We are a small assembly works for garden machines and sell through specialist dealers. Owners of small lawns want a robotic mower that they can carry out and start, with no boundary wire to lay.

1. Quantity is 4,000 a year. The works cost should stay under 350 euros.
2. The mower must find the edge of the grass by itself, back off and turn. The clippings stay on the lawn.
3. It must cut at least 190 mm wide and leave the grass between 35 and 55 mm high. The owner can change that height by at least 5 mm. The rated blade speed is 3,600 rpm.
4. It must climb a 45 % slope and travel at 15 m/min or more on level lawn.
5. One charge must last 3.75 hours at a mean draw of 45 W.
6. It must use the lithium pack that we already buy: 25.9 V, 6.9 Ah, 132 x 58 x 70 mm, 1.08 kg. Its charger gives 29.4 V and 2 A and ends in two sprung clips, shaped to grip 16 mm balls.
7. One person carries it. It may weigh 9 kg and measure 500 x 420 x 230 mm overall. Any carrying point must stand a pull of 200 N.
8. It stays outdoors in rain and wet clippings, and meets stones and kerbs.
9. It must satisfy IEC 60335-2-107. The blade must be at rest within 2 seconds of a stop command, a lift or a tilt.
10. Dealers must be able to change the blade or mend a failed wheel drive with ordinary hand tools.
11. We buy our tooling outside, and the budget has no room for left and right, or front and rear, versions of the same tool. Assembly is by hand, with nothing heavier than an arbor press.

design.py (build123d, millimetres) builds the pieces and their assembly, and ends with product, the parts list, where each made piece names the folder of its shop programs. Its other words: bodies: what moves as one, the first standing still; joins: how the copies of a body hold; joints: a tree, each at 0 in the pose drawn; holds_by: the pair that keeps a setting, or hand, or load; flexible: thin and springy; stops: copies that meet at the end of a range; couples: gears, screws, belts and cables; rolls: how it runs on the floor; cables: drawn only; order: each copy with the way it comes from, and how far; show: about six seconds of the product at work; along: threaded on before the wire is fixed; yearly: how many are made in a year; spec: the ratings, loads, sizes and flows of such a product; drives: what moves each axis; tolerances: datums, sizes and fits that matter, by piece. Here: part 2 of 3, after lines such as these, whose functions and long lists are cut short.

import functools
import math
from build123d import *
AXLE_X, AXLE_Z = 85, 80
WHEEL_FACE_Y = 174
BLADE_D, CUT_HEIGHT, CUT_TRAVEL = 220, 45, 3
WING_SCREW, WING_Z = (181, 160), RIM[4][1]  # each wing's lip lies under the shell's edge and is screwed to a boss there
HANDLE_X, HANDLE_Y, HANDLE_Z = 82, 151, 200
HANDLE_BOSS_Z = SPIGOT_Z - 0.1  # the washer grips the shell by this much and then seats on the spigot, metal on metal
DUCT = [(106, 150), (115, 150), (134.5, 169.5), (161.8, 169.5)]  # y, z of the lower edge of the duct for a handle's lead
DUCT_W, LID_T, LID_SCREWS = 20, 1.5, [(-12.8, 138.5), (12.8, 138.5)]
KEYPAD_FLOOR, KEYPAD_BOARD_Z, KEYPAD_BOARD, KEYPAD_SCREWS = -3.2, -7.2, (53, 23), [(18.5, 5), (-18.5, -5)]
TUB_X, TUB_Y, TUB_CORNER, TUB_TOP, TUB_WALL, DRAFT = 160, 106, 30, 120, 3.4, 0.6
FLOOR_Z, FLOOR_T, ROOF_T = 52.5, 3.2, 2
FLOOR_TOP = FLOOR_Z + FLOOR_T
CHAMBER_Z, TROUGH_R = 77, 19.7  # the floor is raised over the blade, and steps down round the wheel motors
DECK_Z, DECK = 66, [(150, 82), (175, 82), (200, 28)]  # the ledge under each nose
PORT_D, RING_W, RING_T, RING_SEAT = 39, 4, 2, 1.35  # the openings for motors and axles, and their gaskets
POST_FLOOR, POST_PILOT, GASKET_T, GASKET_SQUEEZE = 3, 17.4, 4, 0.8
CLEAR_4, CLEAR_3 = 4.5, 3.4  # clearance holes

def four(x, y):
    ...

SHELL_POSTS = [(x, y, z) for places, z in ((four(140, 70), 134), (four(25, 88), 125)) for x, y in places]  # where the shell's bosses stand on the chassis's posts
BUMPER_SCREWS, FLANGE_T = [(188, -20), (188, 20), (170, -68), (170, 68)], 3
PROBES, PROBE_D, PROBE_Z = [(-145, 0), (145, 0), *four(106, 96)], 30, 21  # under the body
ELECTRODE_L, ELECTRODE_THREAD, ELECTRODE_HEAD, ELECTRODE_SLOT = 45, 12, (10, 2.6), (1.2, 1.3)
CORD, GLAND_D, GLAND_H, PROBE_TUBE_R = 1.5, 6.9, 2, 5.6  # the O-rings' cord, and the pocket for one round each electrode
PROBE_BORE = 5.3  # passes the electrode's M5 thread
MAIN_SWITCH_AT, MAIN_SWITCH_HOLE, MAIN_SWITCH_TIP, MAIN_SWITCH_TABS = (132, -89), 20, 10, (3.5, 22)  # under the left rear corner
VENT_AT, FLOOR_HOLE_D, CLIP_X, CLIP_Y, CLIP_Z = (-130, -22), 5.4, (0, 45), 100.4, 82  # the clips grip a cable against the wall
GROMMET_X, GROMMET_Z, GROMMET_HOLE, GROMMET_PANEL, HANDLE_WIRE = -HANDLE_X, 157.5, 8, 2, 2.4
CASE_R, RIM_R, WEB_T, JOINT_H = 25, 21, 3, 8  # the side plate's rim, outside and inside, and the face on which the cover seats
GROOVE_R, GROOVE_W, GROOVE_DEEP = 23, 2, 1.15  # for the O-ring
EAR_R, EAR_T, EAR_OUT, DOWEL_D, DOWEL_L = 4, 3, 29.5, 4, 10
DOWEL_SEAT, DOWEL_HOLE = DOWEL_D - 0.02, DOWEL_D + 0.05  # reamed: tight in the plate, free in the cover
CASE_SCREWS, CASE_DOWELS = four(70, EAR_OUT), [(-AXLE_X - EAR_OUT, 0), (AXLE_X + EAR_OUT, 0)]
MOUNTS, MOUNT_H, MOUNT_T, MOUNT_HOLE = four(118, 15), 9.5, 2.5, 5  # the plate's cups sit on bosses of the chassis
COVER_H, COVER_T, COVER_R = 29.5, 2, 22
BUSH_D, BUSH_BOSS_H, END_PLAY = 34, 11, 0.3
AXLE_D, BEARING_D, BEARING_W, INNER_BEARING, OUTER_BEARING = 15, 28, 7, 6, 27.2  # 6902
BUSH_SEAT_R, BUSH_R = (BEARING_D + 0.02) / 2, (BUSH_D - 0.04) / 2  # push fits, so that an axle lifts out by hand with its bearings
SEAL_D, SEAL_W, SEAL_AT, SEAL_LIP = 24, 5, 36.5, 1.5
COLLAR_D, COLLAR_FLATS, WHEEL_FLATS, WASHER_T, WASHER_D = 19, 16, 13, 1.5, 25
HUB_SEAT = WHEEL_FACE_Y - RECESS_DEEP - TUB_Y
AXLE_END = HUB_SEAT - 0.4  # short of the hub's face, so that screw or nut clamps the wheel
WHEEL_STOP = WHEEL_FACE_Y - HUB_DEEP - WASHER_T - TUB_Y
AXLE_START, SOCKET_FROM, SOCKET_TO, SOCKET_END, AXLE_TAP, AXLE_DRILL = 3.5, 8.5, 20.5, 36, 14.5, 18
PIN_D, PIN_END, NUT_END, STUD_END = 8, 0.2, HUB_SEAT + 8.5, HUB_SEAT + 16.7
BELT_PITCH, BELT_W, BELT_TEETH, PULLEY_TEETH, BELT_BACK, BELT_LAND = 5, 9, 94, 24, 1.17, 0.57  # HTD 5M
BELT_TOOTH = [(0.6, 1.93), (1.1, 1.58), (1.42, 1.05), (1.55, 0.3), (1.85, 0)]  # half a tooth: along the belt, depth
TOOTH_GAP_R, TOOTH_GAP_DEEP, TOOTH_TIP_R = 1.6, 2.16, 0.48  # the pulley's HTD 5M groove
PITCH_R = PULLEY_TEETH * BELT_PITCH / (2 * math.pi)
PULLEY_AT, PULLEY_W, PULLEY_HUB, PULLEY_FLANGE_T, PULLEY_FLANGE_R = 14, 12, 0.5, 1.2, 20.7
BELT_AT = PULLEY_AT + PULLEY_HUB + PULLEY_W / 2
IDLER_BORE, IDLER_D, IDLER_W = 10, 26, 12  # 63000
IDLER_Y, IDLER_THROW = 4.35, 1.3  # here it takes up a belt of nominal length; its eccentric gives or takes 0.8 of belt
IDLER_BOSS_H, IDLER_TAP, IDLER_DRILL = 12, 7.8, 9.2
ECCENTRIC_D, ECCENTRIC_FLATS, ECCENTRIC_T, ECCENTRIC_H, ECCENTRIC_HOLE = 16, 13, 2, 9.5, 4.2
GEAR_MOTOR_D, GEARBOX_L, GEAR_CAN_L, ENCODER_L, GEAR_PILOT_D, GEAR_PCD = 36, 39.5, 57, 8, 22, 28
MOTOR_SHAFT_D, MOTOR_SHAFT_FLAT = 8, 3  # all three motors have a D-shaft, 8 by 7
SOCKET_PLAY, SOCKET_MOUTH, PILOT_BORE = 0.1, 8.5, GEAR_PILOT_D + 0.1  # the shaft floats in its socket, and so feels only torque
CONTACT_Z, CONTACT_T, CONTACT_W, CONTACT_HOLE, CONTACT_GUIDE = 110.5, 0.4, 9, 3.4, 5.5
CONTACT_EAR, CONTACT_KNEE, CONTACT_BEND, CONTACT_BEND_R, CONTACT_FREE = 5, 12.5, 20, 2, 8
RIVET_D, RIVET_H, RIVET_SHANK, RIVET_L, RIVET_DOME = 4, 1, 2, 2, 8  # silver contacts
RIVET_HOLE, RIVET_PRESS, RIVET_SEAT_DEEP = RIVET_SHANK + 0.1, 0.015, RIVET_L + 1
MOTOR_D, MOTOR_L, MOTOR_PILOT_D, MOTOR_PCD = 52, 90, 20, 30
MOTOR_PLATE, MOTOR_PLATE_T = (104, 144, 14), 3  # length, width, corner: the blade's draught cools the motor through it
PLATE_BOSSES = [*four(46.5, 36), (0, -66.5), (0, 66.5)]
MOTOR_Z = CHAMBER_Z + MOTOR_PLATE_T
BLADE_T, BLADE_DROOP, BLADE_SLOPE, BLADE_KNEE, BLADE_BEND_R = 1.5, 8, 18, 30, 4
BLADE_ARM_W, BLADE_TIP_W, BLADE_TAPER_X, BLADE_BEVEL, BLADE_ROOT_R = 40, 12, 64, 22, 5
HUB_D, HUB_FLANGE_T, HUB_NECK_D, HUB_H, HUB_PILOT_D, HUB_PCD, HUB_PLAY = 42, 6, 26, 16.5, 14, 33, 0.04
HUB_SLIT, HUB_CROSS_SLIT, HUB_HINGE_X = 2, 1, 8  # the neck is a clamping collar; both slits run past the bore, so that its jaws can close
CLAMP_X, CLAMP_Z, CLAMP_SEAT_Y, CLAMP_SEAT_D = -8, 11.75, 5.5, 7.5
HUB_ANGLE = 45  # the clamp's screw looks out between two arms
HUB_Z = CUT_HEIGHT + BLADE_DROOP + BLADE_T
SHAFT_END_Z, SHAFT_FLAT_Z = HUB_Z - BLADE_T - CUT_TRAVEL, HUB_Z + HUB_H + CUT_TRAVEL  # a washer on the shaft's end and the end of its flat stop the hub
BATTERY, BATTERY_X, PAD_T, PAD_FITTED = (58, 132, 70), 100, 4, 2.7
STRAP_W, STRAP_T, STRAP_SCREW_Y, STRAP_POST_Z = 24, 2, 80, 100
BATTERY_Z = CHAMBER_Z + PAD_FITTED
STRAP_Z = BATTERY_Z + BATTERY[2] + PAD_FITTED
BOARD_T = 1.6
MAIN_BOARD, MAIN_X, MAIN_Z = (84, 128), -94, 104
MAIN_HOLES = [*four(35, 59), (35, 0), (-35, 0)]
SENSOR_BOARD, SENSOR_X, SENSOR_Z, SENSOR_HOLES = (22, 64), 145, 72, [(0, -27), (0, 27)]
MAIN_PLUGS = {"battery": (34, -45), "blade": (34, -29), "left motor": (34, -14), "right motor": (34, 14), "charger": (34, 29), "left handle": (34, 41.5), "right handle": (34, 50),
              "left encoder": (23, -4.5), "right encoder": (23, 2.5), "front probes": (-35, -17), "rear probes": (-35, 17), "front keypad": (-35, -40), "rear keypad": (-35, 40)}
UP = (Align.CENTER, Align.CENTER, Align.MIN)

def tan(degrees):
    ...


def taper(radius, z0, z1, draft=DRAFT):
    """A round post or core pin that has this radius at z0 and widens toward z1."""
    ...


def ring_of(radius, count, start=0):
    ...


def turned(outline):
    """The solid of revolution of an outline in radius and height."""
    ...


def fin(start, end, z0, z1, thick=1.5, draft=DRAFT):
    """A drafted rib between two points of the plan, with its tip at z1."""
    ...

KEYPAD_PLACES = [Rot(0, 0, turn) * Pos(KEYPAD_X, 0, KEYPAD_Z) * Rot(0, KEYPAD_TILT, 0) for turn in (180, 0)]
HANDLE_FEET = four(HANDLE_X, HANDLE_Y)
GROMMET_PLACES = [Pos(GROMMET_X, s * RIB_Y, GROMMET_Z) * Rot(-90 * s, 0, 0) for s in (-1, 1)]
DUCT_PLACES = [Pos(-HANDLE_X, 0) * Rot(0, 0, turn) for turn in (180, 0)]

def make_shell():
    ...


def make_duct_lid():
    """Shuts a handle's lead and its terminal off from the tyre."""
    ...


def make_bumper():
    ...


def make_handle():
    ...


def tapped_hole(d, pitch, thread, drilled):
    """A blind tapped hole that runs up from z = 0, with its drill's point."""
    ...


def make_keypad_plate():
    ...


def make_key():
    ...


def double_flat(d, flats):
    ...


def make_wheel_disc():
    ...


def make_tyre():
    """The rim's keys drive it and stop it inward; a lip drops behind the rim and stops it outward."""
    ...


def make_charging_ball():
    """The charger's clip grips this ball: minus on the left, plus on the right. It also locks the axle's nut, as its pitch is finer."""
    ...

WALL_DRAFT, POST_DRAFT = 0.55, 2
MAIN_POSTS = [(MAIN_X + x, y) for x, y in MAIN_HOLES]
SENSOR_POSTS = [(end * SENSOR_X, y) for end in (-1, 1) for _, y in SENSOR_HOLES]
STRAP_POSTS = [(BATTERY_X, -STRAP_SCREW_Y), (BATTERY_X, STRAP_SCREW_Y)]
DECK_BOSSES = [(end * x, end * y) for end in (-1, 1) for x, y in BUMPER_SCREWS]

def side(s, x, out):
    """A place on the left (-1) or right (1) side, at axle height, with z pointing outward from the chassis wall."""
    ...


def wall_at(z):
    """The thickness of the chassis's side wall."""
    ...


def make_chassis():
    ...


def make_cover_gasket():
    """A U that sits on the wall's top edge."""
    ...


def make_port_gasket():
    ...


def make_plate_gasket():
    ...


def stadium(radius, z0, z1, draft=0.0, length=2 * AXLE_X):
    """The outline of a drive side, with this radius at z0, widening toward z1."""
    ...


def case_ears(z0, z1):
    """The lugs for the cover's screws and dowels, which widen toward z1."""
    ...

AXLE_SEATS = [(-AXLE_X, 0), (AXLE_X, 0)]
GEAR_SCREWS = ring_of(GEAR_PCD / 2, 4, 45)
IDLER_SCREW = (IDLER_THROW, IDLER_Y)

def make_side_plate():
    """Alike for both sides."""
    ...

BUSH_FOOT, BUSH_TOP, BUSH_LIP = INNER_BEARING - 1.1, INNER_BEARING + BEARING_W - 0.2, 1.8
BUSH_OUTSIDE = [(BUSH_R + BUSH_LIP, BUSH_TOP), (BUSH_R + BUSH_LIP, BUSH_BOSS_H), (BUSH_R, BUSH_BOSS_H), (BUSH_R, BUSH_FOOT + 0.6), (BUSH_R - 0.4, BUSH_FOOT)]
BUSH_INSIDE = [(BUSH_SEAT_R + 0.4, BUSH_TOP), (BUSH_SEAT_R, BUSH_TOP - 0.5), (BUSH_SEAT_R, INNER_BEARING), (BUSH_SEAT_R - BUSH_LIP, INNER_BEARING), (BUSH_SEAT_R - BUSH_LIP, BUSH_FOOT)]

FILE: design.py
@functools.cache
def make_insulating_bush():
    """Carries a bearing, and keeps the charging axle off side plate and cover."""
    with BuildPart() as bush:
        with BuildSketch(Plane.XZ):
            Polygon(*BUSH_INSIDE, *BUSH_OUTSIDE[::-1], align=None)
        revolve(axis=Axis.Z)
    return bush.part


OUTER_BUSH = OUTER_BEARING + BEARING_W + END_PLAY + INNER_BEARING  # an outer bush is an inner one turned over
COVER_ROOF, COVER_SEAT, COVER_BORE_END = COVER_H - COVER_T, OUTER_BUSH - BUSH_BOSS_H, OUTER_BUSH - BUSH_FOOT + 0.4
COVER_RECESS_R, SEAL_END, SEAL_LIP_R = BUSH_R + BUSH_LIP + 0.7, SEAL_AT + SEAL_W, SEAL_D / 2 - 2


def cover_seat(stock=0.0):
    """The room for a bush and a seal, all bored from the inside; the die's core leaves stock in it."""
    lean = lambda z0, z1: (z1 - z0) * tan(3) * bool(stock)
    steps = [(COVER_RECESS_R, COVER_ROOF, COVER_SEAT), (BUSH_D / 2, COVER_SEAT, COVER_BORE_END), (SEAL_D / 2, COVER_BORE_END, SEAL_END)]
    outline = [p for r, z0, z1 in steps for p in ((r - stock, z0 - stock), (r - stock - lean(z0, z1), z1 - stock))]
    return turned([(0, COVER_ROOF - stock), *outline, (SEAL_LIP_R, SEAL_END - stock), (SEAL_LIP_R - 0.1, SEAL_END + SEAL_LIP), (0, SEAL_END + SEAL_LIP)])


def belt_cover_body(stock=0.0):
    """The belt cover as it is die-cast, with this stock on the faces that are machined."""
    mouth, top = JOINT_H - stock, SEAL_END + SEAL_LIP
    with BuildPart(mode=Mode.PRIVATE) as cover:
        add(stadium(CASE_R - (COVER_H - JOINT_H) * tan(1.1), COVER_H, mouth, 1.1))
        fillet(cover.edges().group_by(Axis.Z)[-1], 2)
        add(case_ears(JOINT_H + EAR_T, mouth))
        room = stadium(COVER_R - (COVER_ROOF - JOINT_H) * tan(1.3), COVER_ROOF, mouth, 1.3)
        add(room.fillet(0.6, room.edges().group_by(Axis.Z)[-1]), mode=Mode.SUBTRACT)
        with Locations(*AXLE_SEATS):
            add(turned([(0, COVER_H - 1), (COVER_R, COVER_H - 1), (BUSH_D / 2 + 2.2, COVER_BORE_END + 2), (SEAL_D / 2 + 2.4, COVER_BORE_END + 2.4), (SEAL_D / 2 + 2.2, top), (0, top)]))
            add(cover_seat(stock), mode=Mode.SUBTRACT)
    return cover.part


@functools.cache
def make_belt_cover():
    """Its seats are bored in one set-up with its dowel holes, as the side plate's are, so that each axle's bearings lie in line."""
    with BuildPart() as cover:
        add(belt_cover_body())
        with Locations(*[(x, y, JOINT_H) for x, y in CASE_SCREWS]):
            Cylinder(CLEAR_4 / 2, EAR_T, align=UP, mode=Mode.SUBTRACT)
        with Locations(*[(x, y, JOINT_H) for x, y in CASE_DOWELS]):
            Cylinder(DOWEL_HOLE / 2, EAR_T, align=UP, mode=Mode.SUBTRACT)
        with Locations(*AXLE_SEATS):
            for r, z in ((BUSH_D / 2, COVER_SEAT), (SEAL_D / 2, COVER_BORE_END)):
                add(turned([(0, z), (r + 0.4, z), (r, z + 0.4), (0, z + 0.4)]), mode=Mode.SUBTRACT)
    return cover.part


IDLER_SEAT = BELT_AT - IDLER_W / 2 - IDLER_BOSS_H
ECCENTRIC = [(ECCENTRIC_D / 2, 0), (ECCENTRIC_D / 2, ECCENTRIC_T), (ECCENTRIC_FLATS / 2 - 0.2, ECCENTRIC_T), (ECCENTRIC_FLATS / 2 - 0.2, IDLER_SEAT),
             (IDLER_BORE / 2, IDLER_SEAT), (IDLER_BORE / 2, ECCENTRIC_H - 0.5), (IDLER_BORE / 2 - 0.3, ECCENTRIC_H)]


@functools.cache
def make_eccentric():
    """Carries the idler. A spanner turns it until the belt is tight, and its screw then clamps it."""
    with BuildPart() as eccentric:
        add(turned([(0, 0), *ECCENTRIC, (0, ECCENTRIC_H)]))
        Box(2 * ECCENTRIC_D, ECCENTRIC_FLATS, ECCENTRIC_H, align=UP, mode=Mode.INTERSECT)
        with Locations((IDLER_THROW, 0)):
            Cylinder(ECCENTRIC_HOLE / 2, ECCENTRIC_H, align=UP, mode=Mode.SUBTRACT)
    return eccentric.part


COLLAR_FROM, COLLAR_TO = INNER_BEARING + BEARING_W, OUTER_BEARING
JOURNAL_R, COLLAR_R = AXLE_D / 2, COLLAR_D / 2
AXLE_MIDDLE = [(JOURNAL_R - 0.5, AXLE_START), (JOURNAL_R, AXLE_START + 1), (JOURNAL_R, COLLAR_FROM), (COLLAR_R, COLLAR_FROM), (COLLAR_R, COLLAR_TO - 1), (COLLAR_R - 0.5, COLLAR_TO),
               (JOURNAL_R, COLLAR_TO), (JOURNAL_R, AXLE_END - 1), (JOURNAL_R - 0.5, AXLE_END)]
CHARGING_PIN = [(0, PIN_END), (RIVET_D / 2 + 0.5, PIN_END), (PIN_D / 2, PIN_END + 2), (PIN_D / 2, AXLE_START)]
CHARGING_END = [(4.7, AXLE_END), (4.7, HUB_SEAT + 2.3), (6, HUB_SEAT + 2.3), (6, NUT_END - 1.2), (5, NUT_END - 0.2), (2.3, NUT_END - 0.2), (2.3, NUT_END + 1.4), (3, NUT_END + 1.4), (3, STUD_END - 0.7), (2.3, STUD_END), (0, STUD_END)]


def axle_flats():
    """What is milled off an axle: two flats for the pulley and two for the wheel."""
    return [Pos(k * (flats / 2 + 2), 0, start) * Box(4, COLLAR_D, end - start, align=UP, mode=Mode.PRIVATE) for k in (-1, 1) for flats, start, end in ((COLLAR_FLATS, PULLEY_AT, COLLAR_TO), (WHEEL_FLATS, WHEEL_STOP, AXLE_END))]


def d_bore(play):
    """The hole for a motor's D-shaft, with its flat toward +x."""
    with BuildSketch(mode=Mode.PRIVATE) as hole:
        Circle((MOTOR_SHAFT_D + play) / 2)
        split(bisect_by=Plane.YZ.offset(MOTOR_SHAFT_FLAT + play / 2), keep=Keep.BOTTOM)
    return hole.sketch


BROACH_PILOT = 2 * MOTOR_SHAFT_FLAT


@functools.cache
def make_drive_axle():
    mouth, pilot = SOCKET_MOUTH / 2, BROACH_PILOT / 2
    with BuildPart() as axle:
        add(turned([(0, AXLE_START), *AXLE_MIDDLE, (0, AXLE_END)]))
        # The mouth's cone leads the shaft in; the pilot hole runs on as room for the broach's chips
        add(turned([(0, AXLE_START), (mouth + 0.5, AXLE_START), (mouth, AXLE_START + 0.5), (mouth, SOCKET_FROM), (pilot, SOCKET_FROM + (mouth - pilot) / tan(59)), (pilot, SOCKET_END), (0, SOCKET_END + pilot / tan(59))]), mode=Mode.SUBTRACT)
        extrude(Pos(0, 0, SOCKET_FROM) * d_bore(SOCKET_PLAY), amount=SOCKET_TO - SOCKET_FROM, dir=(0, 0, 1), mode=Mode.SUBTRACT)
        add(Pos(0, 0, AXLE_END) * Rot(180, 0, 0) * tapped_hole(10, 1.5, AXLE_TAP, AXLE_DRILL), mode=Mode.SUBTRACT)
        add(axle_flats(), mode=Mode.SUBTRACT)
    return axle.part


@functools.cache
def make_charging_axle():
    seat, floor = RIVET_SHANK / 2, PIN_END + RIVET_SEAT_DEEP
    with BuildPart() as axle:
        add(turned([*CHARGING_PIN, *AXLE_MIDDLE, *CHARGING_END]))
        add(turned([(0, PIN_END), (seat, PIN_END), (seat, floor), (0, floor + seat / tan(59))]), mode=Mode.SUBTRACT)
        add(axle_flats(), mode=Mode.SUBTRACT)
    return axle.part


WASHER_HOLE = (AXLE_D + 0.3, WHEEL_FLATS + 0.2)


@functools.cache
def make_drive_washer():
    with BuildPart() as washer:
        with BuildSketch():
            Circle(WASHER_D / 2)
            add(double_flat(*WASHER_HOLE), mode=Mode.SUBTRACT)
        extrude(amount=WASHER_T)
    return washer.part


def pulley_teeth(more):
    """The toothed outline, grown by this much: round grooves, and a land with two rounded tips between them."""
    land, pitch = PITCH_R - BELT_LAND, 360 / PULLEY_TEETH
    deep, high, apart = land - TOOTH_GAP_DEEP + TOOTH_GAP_R, land - TOOTH_TIP_R, TOOTH_GAP_R + TOOTH_TIP_R
    turn = math.degrees(math.acos((deep**2 + high**2 - apart**2) / (2 * deep * high)))
    groove, tip = Vector(deep, 0), Vector(high, 0).rotate(Axis.Z, turn)
    down, up = (groove - tip).normalized(), tip.normalized()
    half = [Vector(deep - TOOTH_GAP_R + more, 0), *[tip + way * (TOOTH_TIP_R + more) for way in (down, (down + up).normalized(), up)], Vector(land + more, 0).rotate(Axis.Z, pitch / 2)]
    tooth = [Vector(p.X, -p.Y) for p in half[3:0:-1]] + half
    points = [p.rotate(Axis.Z, (k + 0.5) * pitch) for k in range(PULLEY_TEETH) for p in tooth]
    return Wire([Edge.make_three_point_arc(points[k], points[k + 1], points[(k + 2) % len(points)]) for k in range(0, len(points), 2)])


@functools.cache
def make_pulley():
    """One flange; the front and the rear pulley face opposite ways. The teeth have their standard size at the belt's middle, and half a degree of draft."""
    draft, end = (PULLEY_W - PULLEY_FLANGE_T) * tan(0.53) / 2, PULLEY_W + PULLEY_HUB
    with BuildPart() as pulley:
        Cylinder(PULLEY_FLANGE_R, PULLEY_FLANGE_T, align=UP)
        add(Solid.make_loft([pulley_teeth(more).moved(Pos(0, 0, z)) for more, z in ((draft, PULLEY_FLANGE_T), (-draft, PULLEY_W))], ruled=True))
        add(turned([(11.9, PULLEY_W), (12.1, 2.5), (14.1, 2.5), (14.3, PULLEY_W)]), mode=Mode.SUBTRACT)
        for a, b in zip(ring_of(12, 6, 30), ring_of(14.2, 6, 30)):
            add(fin(a, b, 2, PULLEY_W - 1))
        add([taper(COLLAR_R + 2, -PULLEY_HUB, 1, 3), taper(COLLAR_R + 2, end, PULLEY_W - 1, 3)])  # shut in between the axle's shoulder and the outer bearing
        with BuildSketch(Plane.XY.offset(-PULLEY_HUB)):
            add(double_flat(COLLAR_D - 0.05, COLLAR_FLATS + 0.05))
        extrude(amount=PULLEY_W + 2 * PULLEY_HUB, mode=Mode.SUBTRACT)
        chamfer([edge for z in (-PULLEY_HUB, end) for edge in pulley.faces().filter_by_position(Axis.Z, z - 0.01, z + 0.01)[0].inner_wires()[0].edges()], 0.4)
    return pulley.part


def bent_strip(points, thick, radius):
    """The section of a strip whose middle runs through these points, with this inside radius at each bend."""
    with BuildSketch(mode=Mode.PRIVATE) as strip:
        with BuildLine():
            FilletPolyline(*points, radius=radius + thick / 2)
        trace(line_width=thick)
    return strip.sketch


CONTACT_AT, CONTACT_JOG = CONTACT_Z - AXLE_Z, wall_at(AXLE_Z) + PIN_END - 2 * RIVET_H
CONTACT_HEEL, CONTACT_END = CONTACT_KNEE + CONTACT_JOG / tan(CONTACT_BEND), CONTACT_AT + 4


@functools.cache
def make_contact_spring():
    """A leaf that hangs on its screw and reaches into the wall. Its domed contact meets the axle's on the axis, where nothing slides."""
    middle = CONTACT_T / 2
    with BuildPart() as leaf:
        with BuildSketch(Plane.XZ):
            add(bent_strip([(-CONTACT_EAR, middle), (CONTACT_KNEE, middle), (CONTACT_HEEL, middle - CONTACT_JOG), (CONTACT_END, middle - CONTACT_JOG)], CONTACT_T, CONTACT_BEND_R))
        extrude(amount=CONTACT_W / 2, both=True)
        Cylinder(CONTACT_HOLE / 2, CONTACT_T, align=UP, mode=Mode.SUBTRACT)
        with Locations((CONTACT_AT, 0, -CONTACT_JOG)):
            Cylinder(RIVET_HOLE / 2, CONTACT_T, align=UP, mode=Mode.SUBTRACT)
    return leaf.part


MOTOR_SCREWS, PLATE_BORE = ring_of(MOTOR_PCD / 2, 4, 45), MOTOR_PILOT_D + 0.3


@functools.cache
def make_motor_plate():
    with BuildPart() as plate:
        with BuildSketch():
            RectangleRounded(*MOTOR_PLATE)
            Circle(PLATE_BORE / 2, mode=Mode.SUBTRACT)
            with Locations(*MOTOR_SCREWS, *PLATE_BOSSES):
                Circle(CLEAR_4 / 2, mode=Mode.SUBTRACT)
        extrude(amount=MOTOR_PLATE_T)
    return plate.part


BLADE_SCREWS, HUB_SCREWS = ring_of(HUB_PCD / 2, 4), ring_of(HUB_PCD / 2, 4, HUB_ANGLE)
HUB_OUTLINE = [(HUB_PILOT_D / 2 - 0.4, -BLADE_T), (HUB_PILOT_D / 2, 0.4 - BLADE_T), (HUB_PILOT_D / 2, 0), (HUB_D / 2, 0), (HUB_D / 2, HUB_FLANGE_T - 0.5), (HUB_D / 2 - 0.5, HUB_FLANGE_T),
               (HUB_NECK_D / 2, HUB_FLANGE_T), (HUB_NECK_D / 2, HUB_H - 0.5), (HUB_NECK_D / 2 - 0.5, HUB_H)]


@functools.cache
def make_blade_hub():
    """The D-shaped bore drives it; the slit collar only holds the cutting height."""
    r = HUB_NECK_D / 2
    with BuildPart() as hub:
        add(turned([(0, -BLADE_T), *HUB_OUTLINE, (0, HUB_H)]))
        extrude(d_bore(HUB_PLAY), amount=HUB_H, both=True, mode=Mode.SUBTRACT)
        with Locations(*HUB_SCREWS):
            Cylinder(2, HUB_FLANGE_T, align=UP, mode=Mode.SUBTRACT)  # M4
        with Locations(Pos(CLAMP_X, 0, CLAMP_Z) * Rot(-90, 0, 0)):
            add(turned([(0, -r), (2, -r), (2, 0), (CLEAR_4 / 2, 0), (CLEAR_4 / 2, CLAMP_SEAT_Y), (CLAMP_SEAT_D / 2, CLAMP_SEAT_Y), (CLAMP_SEAT_D / 2, r), (0, r)]), mode=Mode.SUBTRACT)  # M4 in the far jaw
        with BuildSketch(Plane.XY.offset(HUB_FLANGE_T + HUB_CROSS_SLIT)):
            with Locations((HUB_HINGE_X - r, 0)):
                SlotOverall(HUB_NECK_D, HUB_SLIT)
        extrude(amount=HUB_H, mode=Mode.SUBTRACT)
        with Locations((HUB_HINGE_X, 0, HUB_FLANGE_T)):
            Box(HUB_D, HUB_D, HUB_CROSS_SLIT, align=(Align.MAX, Align.CENTER, Align.MIN), mode=Mode.SUBTRACT)
    return hub.part


BLADE_TIP_X = math.sqrt((BLADE_D / 2) ** 2 - (BLADE_TIP_W / 2) ** 2)
BLADE_FOOT_X = BLADE_KNEE + BLADE_DROOP / tan(BLADE_SLOPE)
BLADE_LAND, BLADE_BORE = 0.3, HUB_PILOT_D + 0.2


def blade_plan(taper_x, tip_x):
    """The star's outline, with its corners at these distances along an arm."""
    arm = [(BLADE_ARM_W / 2, -BLADE_ARM_W / 2), (taper_x, -BLADE_ARM_W / 2), (tip_x, -BLADE_TIP_W / 2), (tip_x, BLADE_TIP_W / 2), (taper_x, BLADE_ARM_W / 2)]
    with BuildSketch(mode=Mode.PRIVATE) as plan:
        Polygon(*[Vector(p).rotate(Axis.Z, turn) for turn in (0, 90, 180, 270) for p in arm], align=None)
        fillet(plan.vertices().filter_by(lambda v: math.hypot(v.X, v.Y) < BLADE_ARM_W), BLADE_ROOT_R)
        Circle(BLADE_BORE / 2, mode=Mode.SUBTRACT)
        with Locations(*BLADE_SCREWS):
            Circle(CLEAR_4 / 2, mode=Mode.SUBTRACT)
    return plan.sketch


def blade_edges():
    """The eight cutting edges, each with the steel on its left: the blade cuts both ways."""
    run = Vector(BLADE_TIP_X - BLADE_TAPER_X, (BLADE_ARM_W - BLADE_TIP_W) / 2).normalized()
    a, b = Vector(BLADE_TAPER_X, -BLADE_ARM_W / 2) - run * 6, Vector(BLADE_TIP_X, -BLADE_TIP_W / 2) + run * 3
    return [(p.rotate(Axis.Z, turn), q.rotate(Axis.Z, turn)) for turn in (0, 90, 180, 270) for p, q in ((a, b), (Vector(b.X, -b.Y), Vector(a.X, -a.Y)))]


@functools.cache
def make_blade():
    """Its cutting edges lie on z = 0."""
    low, high = BLADE_T / 2, BLADE_DROOP + BLADE_T / 2
    side_view = bent_strip([(-BLADE_D / 2, low), (-BLADE_FOOT_X, low), (-BLADE_KNEE, high), (BLADE_KNEE, high), (BLADE_FOOT_X, low), (BLADE_D / 2, low)], BLADE_T, BLADE_BEND_R)
    with BuildPart() as blade:
        with BuildSketch(Plane.XZ, Plane.YZ):
            add(side_view)
        extrude(amount=BLADE_ARM_W / 2 + BLADE_ROOT_R + 1, both=True)
        extrude(blade_plan(BLADE_TAPER_X, BLADE_TIP_X), amount=BLADE_DROOP + 2 * BLADE_T, both=True, mode=Mode.INTERSECT)
        for a, b in blade_edges():
            with BuildSketch(Plane(a, x_dir=(a - b).cross(Vector(0, 0, 1)), z_dir=b - a)):
                Polygon((0, BLADE_LAND), (BLADE_T / tan(BLADE_BEVEL), BLADE_LAND + BLADE_T), (0, BLADE_LAND + BLADE_T), align=None)
            extrude(amount=(b - a).length, dir=(b - a).normalized(), mode=Mode.SUBTRACT)
    return blade.part


PROBE_H = FLOOR_Z - PROBE_Z


@functools.cache
def make_probe_body():
    """The electrode draws its inner tube against the gland under the floor, and so shuts the O-ring in."""
    lean, r, bore = PROBE_H * tan(DRAFT), PROBE_D / 2, PROBE_BORE / 2
    with BuildPart() as probe:
        with BuildSketch(Plane.XZ) as section:
            Polygon((bore, 0), (r - lean, 0), (r, PROBE_H), (r - 2, PROBE_H), (r - 2 - lean, 2.2), (PROBE_TUBE_R, 2.2), (PROBE_TUBE_R - lean, PROBE_H - GLAND_H), (bore + lean, PROBE_H - GLAND_H), align=None)
            fillet(section.vertices().sort_by_distance((r, 0, 0))[0], 2.5)
        revolve(axis=Axis.Z)
    return probe.part


ELECTRODE = [(0, -ELECTRODE_HEAD[1]), (3, -ELECTRODE_HEAD[1]), (4.3, -2), (ELECTRODE_HEAD[0] / 2, -1), (ELECTRODE_HEAD[0] / 2, 0)]
ELECTRODE_SHANK_R = (5 - 0.65 * 0.8) / 2  # the blank that the M5 is rolled on


@functools.cache
def make_probe_electrode():
    start = ELECTRODE_L - ELECTRODE_THREAD
    with BuildPart() as electrode:
        add(turned([*ELECTRODE, (ELECTRODE_SHANK_R, 0), (ELECTRODE_SHANK_R, start), (2.5, start), (2.5, ELECTRODE_L), (0, ELECTRODE_L)]))
        with Locations((0, 0, -ELECTRODE_HEAD[1])):
            Box(ELECTRODE_HEAD[0] + 1, *ELECTRODE_SLOT, align=UP, mode=Mode.SUBTRACT)
    return electrode.part


STRAP_LEG_Y, STRAP_END_Y = BATTERY[1] / 2 + 3, STRAP_SCREW_Y + 8
STRAP_DROP = STRAP_Z - STRAP_POST_Z


@functools.cache
def make_battery_strap():
    middle = STRAP_T / 2
    half = [(STRAP_LEG_Y, middle), (STRAP_LEG_Y, middle - STRAP_DROP), (STRAP_END_Y, middle - STRAP_DROP)]
    with BuildPart() as strap:
        with BuildSketch(Plane.YZ):
            add(bent_strip([(-y, z) for y, z in half[::-1]] + half, STRAP_T, STRAP_T))
        extrude(amount=STRAP_W / 2, both=True)
        with Locations((0, -STRAP_SCREW_Y, -STRAP_DROP), (0, STRAP_SCREW_Y, -STRAP_DROP)):
            Cylinder(CLEAR_4 / 2, STRAP_T, align=UP, mode=Mode.SUBTRACT)
    return strap.part


PAD = (STRAP_W, 90, 4)  # width, length, corner


@functools.cache
def make_battery_pad():
    with BuildPart() as pad:
        with BuildSketch():
            RectangleRounded(*PAD)
        extrude(amount=PAD_T)
    return pad.part


def bare_board(size, corner, holes, hole_d):
    with BuildPart(mode=Mode.PRIVATE) as board:
        with BuildSketch():
            RectangleRounded(*size, corner)
            with Locations(*holes):
                Circle(hole_d / 2, mode=Mode.SUBTRACT)
        extrude(amount=BOARD_T)
    return board.part


@functools.cache
def make_main_board():
    return bare_board(MAIN_BOARD, 3, MAIN_HOLES, 3.2)


@functools.cache
def make_sensor_board():
    return bare_board(SENSOR_BOARD, 3, SENSOR_HOLES, 3.2)


@functools.cache
def make_keypad_board():
    with BuildPart() as board:
        with BuildSketch():
            Ellipse(KEYPAD_BOARD[0] / 2, KEYPAD_BOARD[1] / 2)
            with Locations(*KEYPAD_SCREWS):
                Circle(1.2, mode=Mode.SUBTRACT)
        extrude(amount=BOARD_T)
    return board.part


# Bought parts
@functools.cache
def make_gearbox():
    with BuildPart() as box:
        with Locations((0, 0, -GEARBOX_L)):
            Cylinder(GEAR_MOTOR_D / 2, GEARBOX_L, align=UP)
        chamfer(box.edges().filter_by(GeomType.CIRCLE), 0.4)
        Cylinder(GEAR_PILOT_D / 2, 2.5, align=UP)
        with Locations(*GEAR_SCREWS):
            Cylinder(1.5, 14, mode=Mode.SUBTRACT)
        Cylinder(MOTOR_SHAFT_D / 2 + 0.1, 14, mode=Mode.SUBTRACT)
    return box.part


ENCODER_AT, ENCODER_PLUG_X = -GEARBOX_L - GEAR_CAN_L - ENCODER_L / 2, 16.5
ENCODER_TURN = 180  # on its four screws, each wheel motor stands with its socket toward the nose, where the trough leaves room for the plug


@functools.cache
def make_wheel_motor():
    with BuildPart() as motor:
        with Locations((0, 0, -GEARBOX_L - GEAR_CAN_L)):
            Cylinder(GEAR_MOTOR_D / 2 - 0.1, GEAR_CAN_L, align=UP)
        fillet(motor.edges().group_by(Axis.Z)[0], 1)
        with Locations((0, 0, ENCODER_AT)):
            Cylinder(13, ENCODER_L)  # the encoder's cap
            Box(ENCODER_PLUG_X, 13.8, 5, align=(Align.MIN, Align.CENTER, Align.CENTER))  # its six-way socket, which feeds the motor too
    return motor.part


@functools.cache
def make_gearbox_shaft():
    with BuildPart() as shaft:
        with Locations((0, 0, -7)):
            Cylinder(MOTOR_SHAFT_D / 2, 27, align=UP)
        chamfer(shaft.edges().group_by(Axis.Z)[-1], 0.4)
        with Locations((MOTOR_SHAFT_FLAT + MOTOR_SHAFT_D / 2, 0, 5)):
            Box(MOTOR_SHAFT_D, MOTOR_SHAFT_D, 15, align=UP, mode=Mode.SUBTRACT)  # the flat
    return shaft.part


@functools.cache
def make_blade_motor():
    with BuildPart() as motor:
        Cylinder(MOTOR_D / 2, MOTOR_L, align=UP)
        chamfer(motor.edges().filter_by(GeomType.CIRCLE), 1)
        with Locations((0, 0, -1)):
            Cylinder(MOTOR_PILOT_D / 2, 2)
        with Locations((0, 0, MOTOR_L + 1)):
            Cylinder(10, 2)  # rear bearing
        with Locations((-14, 12, MOTOR_L + 3), (-14, -12, MOTOR_L + 3)):
            Box(4.8, 0.8, 6)  # terminals
        with Locations(*MOTOR_SCREWS):
            Cylinder(2, 8, align=UP, mode=Mode.SUBTRACT)
        with Locations((0, 0, -2)):
            Cylinder(MOTOR_SHAFT_D / 2 + 0.05, MOTOR_L - 4, align=UP, mode=Mode.SUBTRACT)
        with Locations((0, 0, 14)):
            Cylinder(16.5, 56, align=UP, mode=Mode.SUBTRACT)  # the room between the magnets
    return motor.part


SHAFT_END, SHAFT_TAP = SHAFT_END_Z - MOTOR_Z, 10

@functools.cache
def make_blade_rotor():
    with BuildPart() as rotor:
        with Locations((0, 0, SHAFT_END)):
            Cylinder(MOTOR_SHAFT_D / 2, MOTOR_L - 7 - SHAFT_END, align=UP)
            chamfer(rotor.edges().group_by(Axis.Z)[0], 0.5)
            Cylinder(2, SHAFT_TAP, align=UP, mode=Mode.SUBTRACT)  # M4
        with Locations((0, 0, 14.2)):
            Cylinder(16, 55.6, align=UP)  # armature
        with Locations((MOTOR_SHAFT_FLAT + MOTOR_SHAFT_D / 2, 0, SHAFT_END)):
            Box(MOTOR_SHAFT_D, MOTOR_SHAFT_D, SHAFT_FLAT_Z - SHAFT_END_Z, align=UP, mode=Mode.SUBTRACT)  # the flat
    return rotor.part


@functools.cache
def make_battery():
    with BuildPart() as pack:
        with BuildSketch():
            RectangleRounded(*BATTERY[:2], 9)
        extrude(amount=BATTERY[2])
        fillet(pack.edges().group_by(Axis.Z)[0] + pack.edges().group_by(Axis.Z)[-1], 2)
    return pack.part


def belt_line(out):
    """The loop, this far outside the pitch line: along the straight run, round the front pulley, past the idler and round the rear pulley."""
    r, idler = PITCH_R + out, IDLER_D / 2 + BELT_BACK - out
    dip = math.asin((r + idler) / math.hypot(AXLE_X, IDLER_Y)) - math.atan2(IDLER_Y, AXLE_X)
    leave, meet = [(x + way * math.sin(dip), y + way * math.cos(dip)) for x, y, way in ((-AXLE_X, 0, r), (0, IDLER_Y, -idler))]
    half = [(-AXLE_X, -r), (-AXLE_X - r, 0), leave, meet]
    p = [*half, (0, IDLER_Y - idler), *[(-x, y) for x, y in half[::-1]]]
    return [edge for k in (0, 3, 6) for edge in (Edge.make_line(p[k - 1], p[k]), Edge.make_three_point_arc(*p[k:k + 3]))]


@functools.cache
def make_belt():
    legs = belt_line(0)
    pitch = sum(leg.length for leg in legs) / BELT_TEETH

    def at(s, h):
        """The point s along the loop and h outside the pitch line."""
        for leg in legs:
            if s <= leg.length:
                return leg @ (s / leg.length) + (leg % (s / leg.length)).rotate(Axis.Z, 90) * h
            s -= leg.length

    tooth = [(-u, deep) for u, deep in BELT_TOOTH[::-1]] + BELT_TOOTH
    with BuildPart() as belt:
        with BuildSketch():
            add(Face(Wire(belt_line(BELT_BACK))))
            Polygon(*[at((k + 0.5) * pitch + u, -BELT_LAND - deep) for k in range(BELT_TEETH) for u, deep in tooth][::-1], align=None, mode=Mode.SUBTRACT)
        extrude(amount=BELT_W / 2, both=True)
    return belt.part


def tube(inner, outer, height):
    return turned([(inner / 2, 0), (outer / 2, 0), (outer / 2, height), (inner / 2, height)])


def make_inner_ring(bore, outside, width):
    r = bore / 2
    return turned([(r + 0.3, 0), (outside / 2, 0), (outside / 2, width), (r + 0.3, width), (r, width - 0.3), (r, 0.3)])


def make_outer_ring(inside, outside, width):
    r = outside / 2
    return turned([(inside / 2, 0), (r - 0.3, 0), (r, 0.3), (r, width - 0.3), (r - 0.3, width), (inside / 2, width)])


def make_dowel():
    r = DOWEL_D / 2
    return turned([(0, 0), (r - 0.4, 0), (r, 0.4), (r, DOWEL_L - 0.4), (r - 0.4, DOWEL_L), (0, DOWEL_L)])


@functools.cache
def make_contact_rivet(grip=0):
    """Its silver face looks up; with a grip, its shank is headed over behind a leaf that thick."""
    r, hole = (RIVET_SHANK + RIVET_PRESS) / 2, RIVET_HOLE / 2
    shank = [(hole, 0), (hole, -grip), (hole + 0.45, -grip), (hole + 0.45, -grip - 0.7), (0, -grip - 0.7)] if grip else [(r, 0), (r, 0.2 - RIVET_L), (r - 0.2, -RIVET_L), (0, -RIVET_L)]
    with BuildPart() as rivet:
        add(turned([(0, RIVET_H), (RIVET_D / 2, RIVET_H), (RIVET_D / 2, 0), *shank]))
        with Locations((0, 0, RIVET_H - RIVET_DOME)):
            Sphere(RIVET_DOME, mode=Mode.INTERSECT)
    return rivet.part


ROCKER_R, BEZEL_R, BEZEL_H, SWITCH_DEEP = 8.3, 11.5, 2, 14


def make_switch_body():
    """It snaps into the floor from below, and the seal on its bezel shuts the hole."""
    r, down = MAIN_SWITCH_HOLE / 2, (Align.CENTER, Align.CENTER, Align.MAX)
    with BuildPart() as body:
        Cylinder(BEZEL_R, BEZEL_H, align=UP)
        fillet(body.edges().group_by(Axis.Z)[-1], BEZEL_H / 2)
        Cylinder(r - 0.1, SWITCH_DEEP, align=down)
        with BuildSketch(Plane.XZ):  # sprung wings
            for s in (-1, 1):
                Polygon(*[(s * x, z) for x, z in ((r - 1, -FLOOR_T), (r - 1, 1 - SWITCH_DEEP), (r - 0.4, 1 - SWITCH_DEEP), (r + 0.5, -FLOOR_T - 0.5), (r + 0.5, -FLOOR_T))][::s], align=None)
        extrude(amount=2.5, both=True)
        Sphere(ROCKER_R + 0.2, mode=Mode.SUBTRACT)
        with Locations(*[(0, s * MAIN_SWITCH_TABS[0], -SWITCH_DEEP) for s in (-1, 1)]):
            Box(4.8, 0.8, MAIN_SWITCH_TABS[1] - SWITCH_DEEP, align=down)
    return body.part


def make_switch_rocker():
    r = ROCKER_R
    with BuildPart() as rocker:
        Sphere(r)
        with BuildSketch(Plane.YZ.rotated((MAIN_SWITCH_TIP, 0, 0))):
            Polygon((-2 * r, -r / 2), (2 * r, -r / 2), (2 * r, BEZEL_H + 2 * r * tan(MAIN_SWITCH_TIP)), (0, BEZEL_H), (-2 * r, BEZEL_H + 2 * r * tan(MAIN_SWITCH_TIP)), align=None)
        extrude(amount=2 * r, both=True, mode=Mode.INTERSECT)
    return rocker.part


def make_axle_seal():
    r, h = AXLE_D / 2, (SEAL_D - AXLE_D) / 2
    ring = [(0.93, 0), (1, 0.1), (1, 0.9), (0.93, 1), (0.76, 1), (0.72, 0.95), (0.72, 0.28)]
    lip = [(0.3, 0.28), (0.25, 0.42), (0.4, 0.62), (0.36, 0.88), (0.3, 0.95), (0.23, 0.95), (0, 0.72), (0.205, 0.28), (0.22, 0)]
    return turned([(r + a * h, b * SEAL_W) for a, b in ring] + [(r + a * SEAL_W, b * SEAL_W) for a, b in lip])


@functools.cache
def make_grommet():
    """Its skin is pierced, and closes round the wire."""
    half, flange = GROMMET_PANEL / 2, 1.8
    with BuildPart() as grommet:
        with Locations((0, 0, half + flange / 2), (0, 0, -half - flange / 2)):
            Cylinder(6, flange)
        fillet(grommet.edges().filter_by(GeomType.CIRCLE), 0.7)
        Cylinder(GROMMET_HOLE / 2, GROMMET_PANEL)
        with Locations((0, 0, -half - flange)):
            Cylinder(2.5, GROMMET_PANEL + 2 * flange - 0.8, align=UP, mode=Mode.SUBTRACT)
        Cylinder(HANDLE_WIRE / 2, 8, mode=Mode.SUBTRACT)
    return grommet.part


@functools.cache
def make_case_ring():
    """An O-ring as it lies in a side plate's groove."""
    with BuildPart() as ring:
        with BuildSketch(mode=Mode.PRIVATE) as outline:
            SlotCenterToCenter(2 * AXLE_X, 2 * GROOVE_R)
        path = outline.wire()
        with BuildSketch(Plane(path @ 0, z_dir=path % 0)):
            Circle(CORD / 2)
        sweep(path=path)
    return ring.part


def make_vent():
    stem, catch = FLOOR_HOLE_D / 2, -FLOOR_T
    with BuildPart() as vent:
        add(turned([(0, 1), (stem - 0.7, 1), (stem - 0.7, catch - 2), (stem - 0.3, catch - 2), (stem + 0.35, catch - 0.3), (stem + 0.35, catch), (stem, catch), (stem, 0), (4.5, 0), (4.5, 1.5), (3.5, 2.5), (0, 2.5)]))
        with Locations((0, 0, catch - 3), Pos(0, 0, catch - 3) * Rot(0, 0, 90)):
            Box(1, 4 * stem, 5, align=UP, mode=Mode.SUBTRACT)
    return vent.part


LUG_T, LUG_L, SIGNAL_BARREL, POWER_BARREL = 0.8, 15, 3, 3.8


@functools.cache
def make_ring_terminal(d, barrel):
    with BuildPart() as lug:
        with BuildSketch():
            Circle(d / 2 + 2)
            with Locations((LUG_L / 3, 0)):
                Rectangle(2 * LUG_L / 3, 3.4)
            Circle(d / 2 + 0.15, mode=Mode.SUBTRACT)
        extrude(amount=LUG_T)
        with Locations(Pos(LUG_L - 3, 0, barrel / 2) * Rot(0, 90, 0)):
            Cylinder(barrel / 2, 6)  # crimp barrel
    return lug.part


def socket(across, top, deep):
    with BuildPart(mode=Mode.PRIVATE) as key:
        with BuildSketch(Plane.XY.offset(top)):
            RegularPolygon(across / 2, 6, major_radius=False)
        extrude(amount=-deep)
    return key.part


@functools.cache
def make_button_screw(d, length):
    head, high, key = {3: (5.7, 1.65, 2), 4: (7.6, 2.2, 2.5), 5: (9.5, 2.75, 3), 10: (17.5, 5.5, 6)}[d]
    with BuildPart() as screw:
        with BuildSketch(Plane.XZ):
            with BuildLine():
                dome = ThreePointArc((head / 2, 0.15 * high), (0.39 * head, 0.66 * high), (0.2 * head + 0.3, high))
                Polyline(dome @ 1, (0, high), (0, -length), (0.4 * d, -length), (d / 2, 0.1 * d - length), (d / 2, 0), (head / 2, 0), dome @ 0)
            make_face()
        revolve(axis=Axis.Z)
        add(socket(key, high, 0.6 * high), mode=Mode.SUBTRACT)
    return screw.part


@functools.cache
def make_tapping_screw(d, length):
    with BuildPart() as screw:
        add(turned([(0, -length), (0.1 * d, -length), (d / 2, 0.8 * d - length), (d / 2, 0), (0.95 * d, 0), (0.95 * d, 0.48 * d), (0.63 * d, 0.83 * d), (0, 0.83 * d)]))
        with Locations((0, 0, 0.45 * d), Pos(0, 0, 0.45 * d) * Rot(0, 0, 90)):
            Box(d, 0.2 * d, d, align=UP, mode=Mode.SUBTRACT)
    return screw.part


@functools.cache
def make_cap_screw(d, length):
    head = 0.875 * d
    with BuildPart() as screw:
        add(turned([(0, -length), (0.39 * d, -length), (d / 2, 0.12 * d - length), (d / 2, 0), (head, 0), (head, 0.9 * d), (0.9 * head, d), (0, d)]))
        add(socket(0.75 * d, d, 0.55 * d), mode=Mode.SUBTRACT)
    return screw.part


@functools.cache
def make_nut(d, flats, high, insert=0):
    with BuildPart() as nut:
        with BuildSketch():
            RegularPolygon(flats / 2, 6, major_radius=False)
        extrude(amount=high)
        corner = 0.06 * flats
        add(turned([(d / 2, 0), (flats / 2, 0), (0.6 * flats, corner), (0.6 * flats, high - corner), (flats / 2, high), (d / 2, high)]), mode=Mode.INTERSECT)
        if insert:  # the collar that holds the nylon ring
            add(turned([(d / 2, high), (0.47 * flats, high), (0.47 * flats, high + 0.6 * insert), (0.4 * flats, high + insert), (d / 2, high + insert)]))
    return nut.part


SIDES = (-1, 1)  # left, right
WHEELS = [(s, x) for s in SIDES for x in (-AXLE_X, AXLE_X)]  # left front, left rear, right front, right rear
FLIP = Rot(180, 0, 0)
ENDS = [Rot(0, 0, 180), Rot(0, 0, 0)]  # front, rear
SENSOR_PLACES = [end * Pos(SENSOR_X, 0, SENSOR_Z) * Rot(0, 0, 180) for end in ENDS]
KEYPAD_BOARD_PLACES = [place * Pos(0, 0, KEYPAD_BOARD_Z - BOARD_T) for place in KEYPAD_PLACES]
HUB_PLACE, SWITCH_PLACE = Pos(0, 0, HUB_Z) * Rot(0, 0, HUB_ANGLE), Pos(*MAIN_SWITCH_AT, FLOOR_Z) * FLIP
THIN_NUT_H = 2.5
CONTACT_PLACES = [Pos(AXLE_X, s * (TUB_Y - wall_at(CONTACT_Z)), CONTACT_Z) * Rot(s * (90 - WALL_DRAFT), 0, 0) * Rot(0, 0, -90 * s) for s in SIDES]
CONTACT_NUTS = [place * Pos(0, 0, -wall_at(CONTACT_Z)) * FLIP for place in CONTACT_PLACES]
CONTACT_LUGS = [place * Pos(0, 0, CONTACT_T) * Rot(0, 0, -90 * s) for s, place in zip(SIDES, CONTACT_PLACES)]
PROBE_LUGS = [Pos(x, y, FLOOR_TOP + THIN_NUT_H) * Rot(0, 0, (-55 if x * y > 0 else 55) + 180 * (x < 0) if y else -90 if x > 0 else 90) for x, y in PROBES]
HANDLE_LUGS = [Pos(-HANDLE_X, s * HANDLE_Y, HANDLE_BOSS_Z - 1) * Rot(0, 0, -90 * s) * FLIP for s in SIDES]

if __name__ == "__main__":
    inner_ring, outer_ring, seal = make_inner_ring(AXLE_D, 19.2, BEARING_W), make_outer_ring(19.6, BEARING_D, BEARING_W), make_axle_seal()
    assembly = Compound(children=[
        Pos() * make_chassis(),  # Chassis-1
        Pos() * make_shell(),  # Shell-1
        Pos(0, 0, TUB_TOP) * make_cover_gasket(),  # Cover gasket-1
        *[Pos(x, y, z - POST_FLOOR) * FLIP * make_tapping_screw(3.9, 16) for x, y, z in SHELL_POSTS],  # Shell screw
        *[end * make_bumper() for end in ENDS],  # Bumper
        *[Pos(x, y, DECK_Z - FLANGE_T) * FLIP * make_tapping_screw(3.9, 13) for x, y in DECK_BOSSES],  # Bumper screw
        *[Pos(x, y, WING_Z - FLANGE_T) * FLIP * make_tapping_screw(3.9, 13) for x, y in four(*WING_SCREW)],  # Wing screw
        *[Pos(0, s * HANDLE_Y) * make_handle() for s in SIDES],  # Handle
        *[Pos(x, y, HANDLE_BOSS_Z - 1) * tube(5.3, 15, 1) for x, y in HANDLE_FEET],  # Handle washer
        *[place * make_ring_terminal(5, SIGNAL_BARREL) for place in HANDLE_LUGS],  # Handle terminal
        *[Pos(x, y, HANDLE_BOSS_Z - 1 - LUG_T * (x < 0)) * FLIP * make_button_screw(5, 10) for x, y in HANDLE_FEET],  # Nylon-patch handle screw
        *[place * make_duct_lid() for place in DUCT_PLACES],  # Duct lid
        *[place * Pos(x, y, DUCT[-1][1] - LID_T) * FLIP * make_tapping_screw(2.9, 9.5) for place in DUCT_PLACES for x, y in LID_SCREWS],  # Duct lid screw
        *[place * make_keypad_plate() for place in KEYPAD_PLACES],  # Keypad plate
        *[place * make_key() for place in KEYPAD_PLACES],  # Key
        *[place * make_keypad_board() for place in KEYPAD_BOARD_PLACES],  # Keypad board
        *[place * Pos(x, y) * FLIP * make_tapping_screw(2.2, 6.5) for place in KEYPAD_BOARD_PLACES for x, y in KEYPAD_SCREWS],  # Keypad screw
        *[side(s, 0, 0) * make_side_plate() for s in SIDES],  # Side plate
        *[side(s, x, -RING_T) * make_port_gasket() for s, x in WHEELS],  # Port gasket
        *[side(s, x, MOUNT_H + MOUNT_T) * Pos(0, y) * make_tapping_screw(3.9, 13) for s in SIDES for x, y in MOUNTS],  # Side plate screw
        *[side(s, x, JOINT_H + EAR_T - DOWEL_L) * make_dowel() for s in SIDES for x, _ in CASE_DOWELS],  # Dowel
        *[side(s, -AXLE_X, 0) * make_gearbox() for s in SIDES],  # Gearbox
        *[side(s, -AXLE_X, 0) * Rot(0, 0, ENCODER_TURN) * make_wheel_motor() for s in SIDES],  # Wheel motor
        *[side(s, -AXLE_X, 0) * make_gearbox_shaft() for s in SIDES],  # Gearbox shaft
        *[side(s, -AXLE_X, WEB_T) * Pos(x, y) * make_button_screw(3, 8) for s in SIDES for x, y in GEAR_SCREWS],  # Thread-locked gearbox screw
        *[side(s, x, 0) * place * make_insulating_bush() for place in (Pos(), Pos(0, 0, OUTER_BUSH) * FLIP) for s, x in WHEELS],  # Insulating bush
        *[side(s, x, out) * outer_ring for out in (INNER_BEARING, OUTER_BEARING) for s, x in WHEELS],  # Bearing outer ring
        *[side(s, x, out) * inner_ring for out in (INNER_BEARING, OUTER_BEARING) for s, x in WHEELS],  # Bearing inner ring
        *[side(s, -AXLE_X, 0) * make_drive_axle() for s in SIDES],  # Drive axle
        *[side(s, AXLE_X, 0) * make_charging_axle() for s in SIDES],  # Charging axle
        *[side(s, x, PULLEY_AT + PULLEY_HUB) * (Pos(0, 0, PULLEY_W) * FLIP if x > 0 else Pos()) * make_pulley() for s, x in WHEELS],  # Pulley
        *[side(s, 0, BELT_AT) * make_belt() for s in SIDES],  # Belt
        *[side(s, 0, IDLER_BOSS_H) * Pos(0, IDLER_Y) * make_eccentric() for s in SIDES],  # Eccentric
        *[side(s, 0, BELT_AT - IDLER_W / 2) * Pos(0, IDLER_Y) * make_inner_ring(IDLER_BORE, 14.6, IDLER_W) for s in SIDES],  # Idler inner ring
        *[side(s, 0, BELT_AT - IDLER_W / 2) * Pos(0, IDLER_Y) * make_outer_ring(15, IDLER_D, IDLER_W) for s in SIDES],  # Idler outer ring
        *[side(s, 0, IDLER_BOSS_H + ECCENTRIC_H) * Pos(*IDLER_SCREW) * make_cap_screw(4, 16) for s in SIDES],  # Thread-locked idler screw
        *[side(s, 0, JOINT_H - GROOVE_DEEP / 2) * make_case_ring() for s in SIDES],  # Belt cover O-ring
        *[side(s, 0, 0) * make_belt_cover() for s in SIDES],  # Belt cover
        *[side(s, x, SEAL_END) * FLIP * seal for s, x in WHEELS],  # Axle seal
        *[side(s, x, JOINT_H + EAR_T) * Pos(0, y) * make_button_screw(4, 10) for s in SIDES for x, y in CASE_SCREWS],  # Thread-locked belt cover screw
        *[side(s, x, WHEEL_STOP) * make_drive_washer() for s, x in WHEELS],  # Drive washer
        *[side(s, x, WHEEL_FACE_Y - TUB_Y) * make_wheel_disc() for s, x in WHEELS],  # Wheel disc
        *[side(s, x, WHEEL_FACE_Y - TUB_Y) * make_tyre() for s, x in WHEELS],  # Tyre
        *[side(s, -AXLE_X, HUB_SEAT) * make_button_screw(10, 12) for s in SIDES],  # Thread-locked axle screw
        *[side(s, AXLE_X, HUB_SEAT) * tube(13, 24, 2.5) for s in SIDES],  # Axle washer
        *[side(s, AXLE_X, HUB_SEAT + 2.5) * Rot(0, 0, 30) * make_nut(12, 18, 6) for s in SIDES],  # Axle nut
        *[side(s, AXLE_X, NUT_END) * make_charging_ball() for s in SIDES],  # Charging ball
        *[place * make_contact_spring() for place in CONTACT_PLACES],  # Contact spring
        *[place * Pos(CONTACT_AT, 0, -CONTACT_JOG) * FLIP * make_contact_rivet(CONTACT_T) for place in CONTACT_PLACES],  # Spring contact
        *[side(s, AXLE_X, PIN_END) * FLIP * make_contact_rivet() for s in SIDES],  # Axle contact
        *[place * make_ring_terminal(3, POWER_BARREL) for place in CONTACT_LUGS],  # Contact terminal
        *[place * Pos(0, 0, CONTACT_T + LUG_T) * make_button_screw(3, 10) for place in CONTACT_PLACES],  # Contact screw
        *[place * tube(3.2, 7, 0.5) for place in CONTACT_NUTS],  # Contact sealing washer
        *[place * Pos(0, 0, 0.5) * make_nut(3, 5.5, 2.4, 1.6) for place in CONTACT_NUTS],  # Contact nut
        *[place * make_grommet() for place in GROMMET_PLACES],  # Grommet
        Pos(*VENT_AT, FLOOR_TOP) * make_vent(),  # Vent-1
        SWITCH_PLACE * make_switch_body(),  # Main switch-1
        SWITCH_PLACE * make_switch_rocker(),  # Main switch rocker-1
        Pos(0, 0, CHAMBER_Z - RING_T) * make_plate_gasket(),  # Plate gasket-1
        Pos(0, 0, CHAMBER_Z) * make_motor_plate(),  # Motor plate-1
        *[Pos(x, y, MOTOR_Z) * make_tapping_screw(3.9, 13) for x, y in PLATE_BOSSES],  # Motor plate screw
        Pos(0, 0, MOTOR_Z) * make_blade_motor(),  # Blade motor-1
        Pos(0, 0, MOTOR_Z) * Rot(0, 0, HUB_ANGLE) * make_blade_rotor(),  # Blade motor rotor-1
        *[Pos(x, y, CHAMBER_Z) * FLIP * make_button_screw(4, 8) for x, y in MOTOR_SCREWS],  # Thread-locked blade motor screw
        HUB_PLACE * make_blade_hub(),  # Blade hub-1
        HUB_PLACE * Pos(CLAMP_X, CLAMP_SEAT_Y, CLAMP_Z) * Rot(-90, 0, 0) * make_cap_screw(4, 16),  # Hub clamp screw-1
        Pos(0, 0, SHAFT_END_Z - 1) * tube(4.3, 12, 1),  # Shaft end washer-1
        Pos(0, 0, SHAFT_END_Z - 1) * FLIP * make_button_screw(4, 8),  # Thread-locked shaft end screw-1
        Pos(0, 0, CUT_HEIGHT) * make_blade(),  # Blade-1
        *[Pos(x, y, HUB_Z - BLADE_T) * FLIP * make_button_screw(4, 8) for x, y in BLADE_SCREWS],  # Thread-locked blade screw
        *[Pos(x, y, PROBE_Z) * make_probe_body() for x, y in PROBES],  # Probe body
        *[Pos(x, y, PROBE_Z) * make_probe_electrode() for x, y in PROBES],  # Probe electrode
        *[Pos(x, y, FLOOR_Z - GLAND_H / 2) * Torus((4.3 + CORD) / 2, CORD / 2) for x, y in PROBES],  # Probe O-ring
        *[Pos(x, y, FLOOR_TOP) * make_nut(5, 8, THIN_NUT_H) for x, y in PROBES],  # Probe nut
        *[place * make_ring_terminal(5, SIGNAL_BARREL) for place in PROBE_LUGS],  # Probe terminal
        *[Pos(x, y, FLOOR_TOP + THIN_NUT_H + LUG_T) * make_nut(5, 8, 4.7, 1.5) for x, y in PROBES],  # Probe lock nut
        *[place * make_sensor_board() for place in SENSOR_PLACES],  # Sensor board
        Pos(MAIN_X, 0, MAIN_Z) * make_main_board(),  # Main board-1
        *[Pos(x, y, z + BOARD_T) * make_tapping_screw(2.9, 9.5) for posts, z in ((SENSOR_POSTS, SENSOR_Z), (MAIN_POSTS, MAIN_Z)) for x, y in posts],  # Board screw
        *[Pos(BATTERY_X, 0, z) * make_battery_pad() for z in (CHAMBER_Z, STRAP_Z - PAD_T)],  # Battery pad
        Pos(BATTERY_X, 0, BATTERY_Z) * make_battery(),  # Battery-1
        Pos(BATTERY_X, 0, STRAP_Z) * make_battery_strap(),  # Battery strap-1
        *[Pos(x, y, STRAP_POST_Z + STRAP_T) * make_tapping_screw(3.9, 13) for x, y in STRAP_POSTS],  # Strap screw
    ])


def copies(name, *numbers):
    return [f"{name}-{n}" for n in numbers]


def put(names, way, travel):
    return {"put": names, "from": list(way), "travel": travel}


def thread(d, pitch, start, end, male=False):
    return {"male": male, "d": d, "pitch": pitch, "from": list(start), "to": list(end)}


def lead(d, colour, *points):
    """A cable on the chassis through these points."""
    points = [Vector(p) for p in points]
    legs = [(b - a).normalized() for a, b in zip(points, points[1:])]
    return {"d": d, "finish": f"{colour} plastic", "through": [["chassis", list(p), list((a + b).normalized())] for p, a, b in zip(points, legs[:1] + legs, legs + legs[-1:])]}


def at(place, x=0, y=0, z=0):
    return (place * Pos(x, y, z)).position


def into(plug, across=0, rise=12):
    """The last two points of a lead that drops into a socket of the main board."""
    x, y = MAIN_PLUGS[plug]
    return [(MAIN_X + x, y + across, MAIN_Z + BOARD_T + up) for up in (rise, 0)]


def lug_end(place, barrel=SIGNAL_BARREL):
    return [at(place, LUG_L + more, 0, barrel / 2) for more in (0, 3)]


def motor_end(s, z, r, over, beside):
    """The first points of a lead that leaves a wheel motor's socket at height z and turns back with radius r; over and beside are its y above the encoder and at the main board's post."""
    mouth, socket, top = -AXLE_X - ENCODER_PLUG_X, s * (TUB_Y + ENCODER_AT), z + 2 * r
    turn = [(mouth - 5 - dx, socket + (over - socket) * k / 4, z + r + dz) for k, (dx, dz) in enumerate(ring_of(r, 8, -90)[:5])]
    return [(mouth, socket, z), *turn, (mouth, over, top), (10 - AXLE_X, over, top), (max(MAIN_POSTS)[0], beside, top - 1)]


def side_cables(s, name):
    plug, (u, v) = MAIN_PLUGS[f"{name} motor"][1], MAIN_PLUGS[f"{name} encoder"]
    motor = [lead(1.6, colour, *motor_end(s, z, r, s * 7.5, plug + k), (x - 2, plug + k, 100), (x, plug + k, 118), (-53, plug + k, lift), *into(f"{name} motor", k))
             for colour, z, r, lift, x, k in (("red", AXLE_Z + 5.5, 5.5, 126, -47, -1.25), ("black", AXLE_Z + 3.5, 7.5, 128, -44, 1.25))]
    encoder = lead(3, "grey", *motor_end(s, AXLE_Z - 2, 10, s * 4, s * 6.5), (-47, s * 6.5, 98), (-40, v, 107), (-41, v, 121), (-54, v, 132), (MAIN_X + u + 4, v, 128), *into(f"{name} encoder"))
    pole = lead(2, "red" if s > 0 else "black", *lug_end(CONTACT_LUGS[s > 0], POWER_BARREL), (59, s * 95.5, 110), (42, s * 95.5, 110), (12, s * 98, 111), (0, s * 94, 112), (-22, s * 72, 122), (-37, s * 42, 131),
                *([(-51, 29, 129)] if s > 0 else [(-37, -8, 138), (-45, 20, 139), (-56, 30, 133)]), *into("charger", -2 * s))
    slack = [(-92, 86, 150), (-112, 88, 138), (-126, 80, 124), (-124, 63, 117), (-106, 55, 121), (-74, 51, 127)] if s > 0 else [(-88, -78, 148), (-102, -48, 132), (-118, -8, 125), (-117, 24, 124), (-98, 37, 127), (-72, 40, 127)]
    duct = [(-HANDLE_X, s * y, z) for y, z in ((127.5, 169), (120, 161.5))]
    handle = lead(HANDLE_WIRE, "yellow", *lug_end(HANDLE_LUGS[s > 0]), *duct, *[at(GROMMET_PLACES[s > 0], 0, 0, out) for out in (7, 0, -7)], *slack, *into(f"{name} handle"))
    return [*motor, encoder, pole, handle]
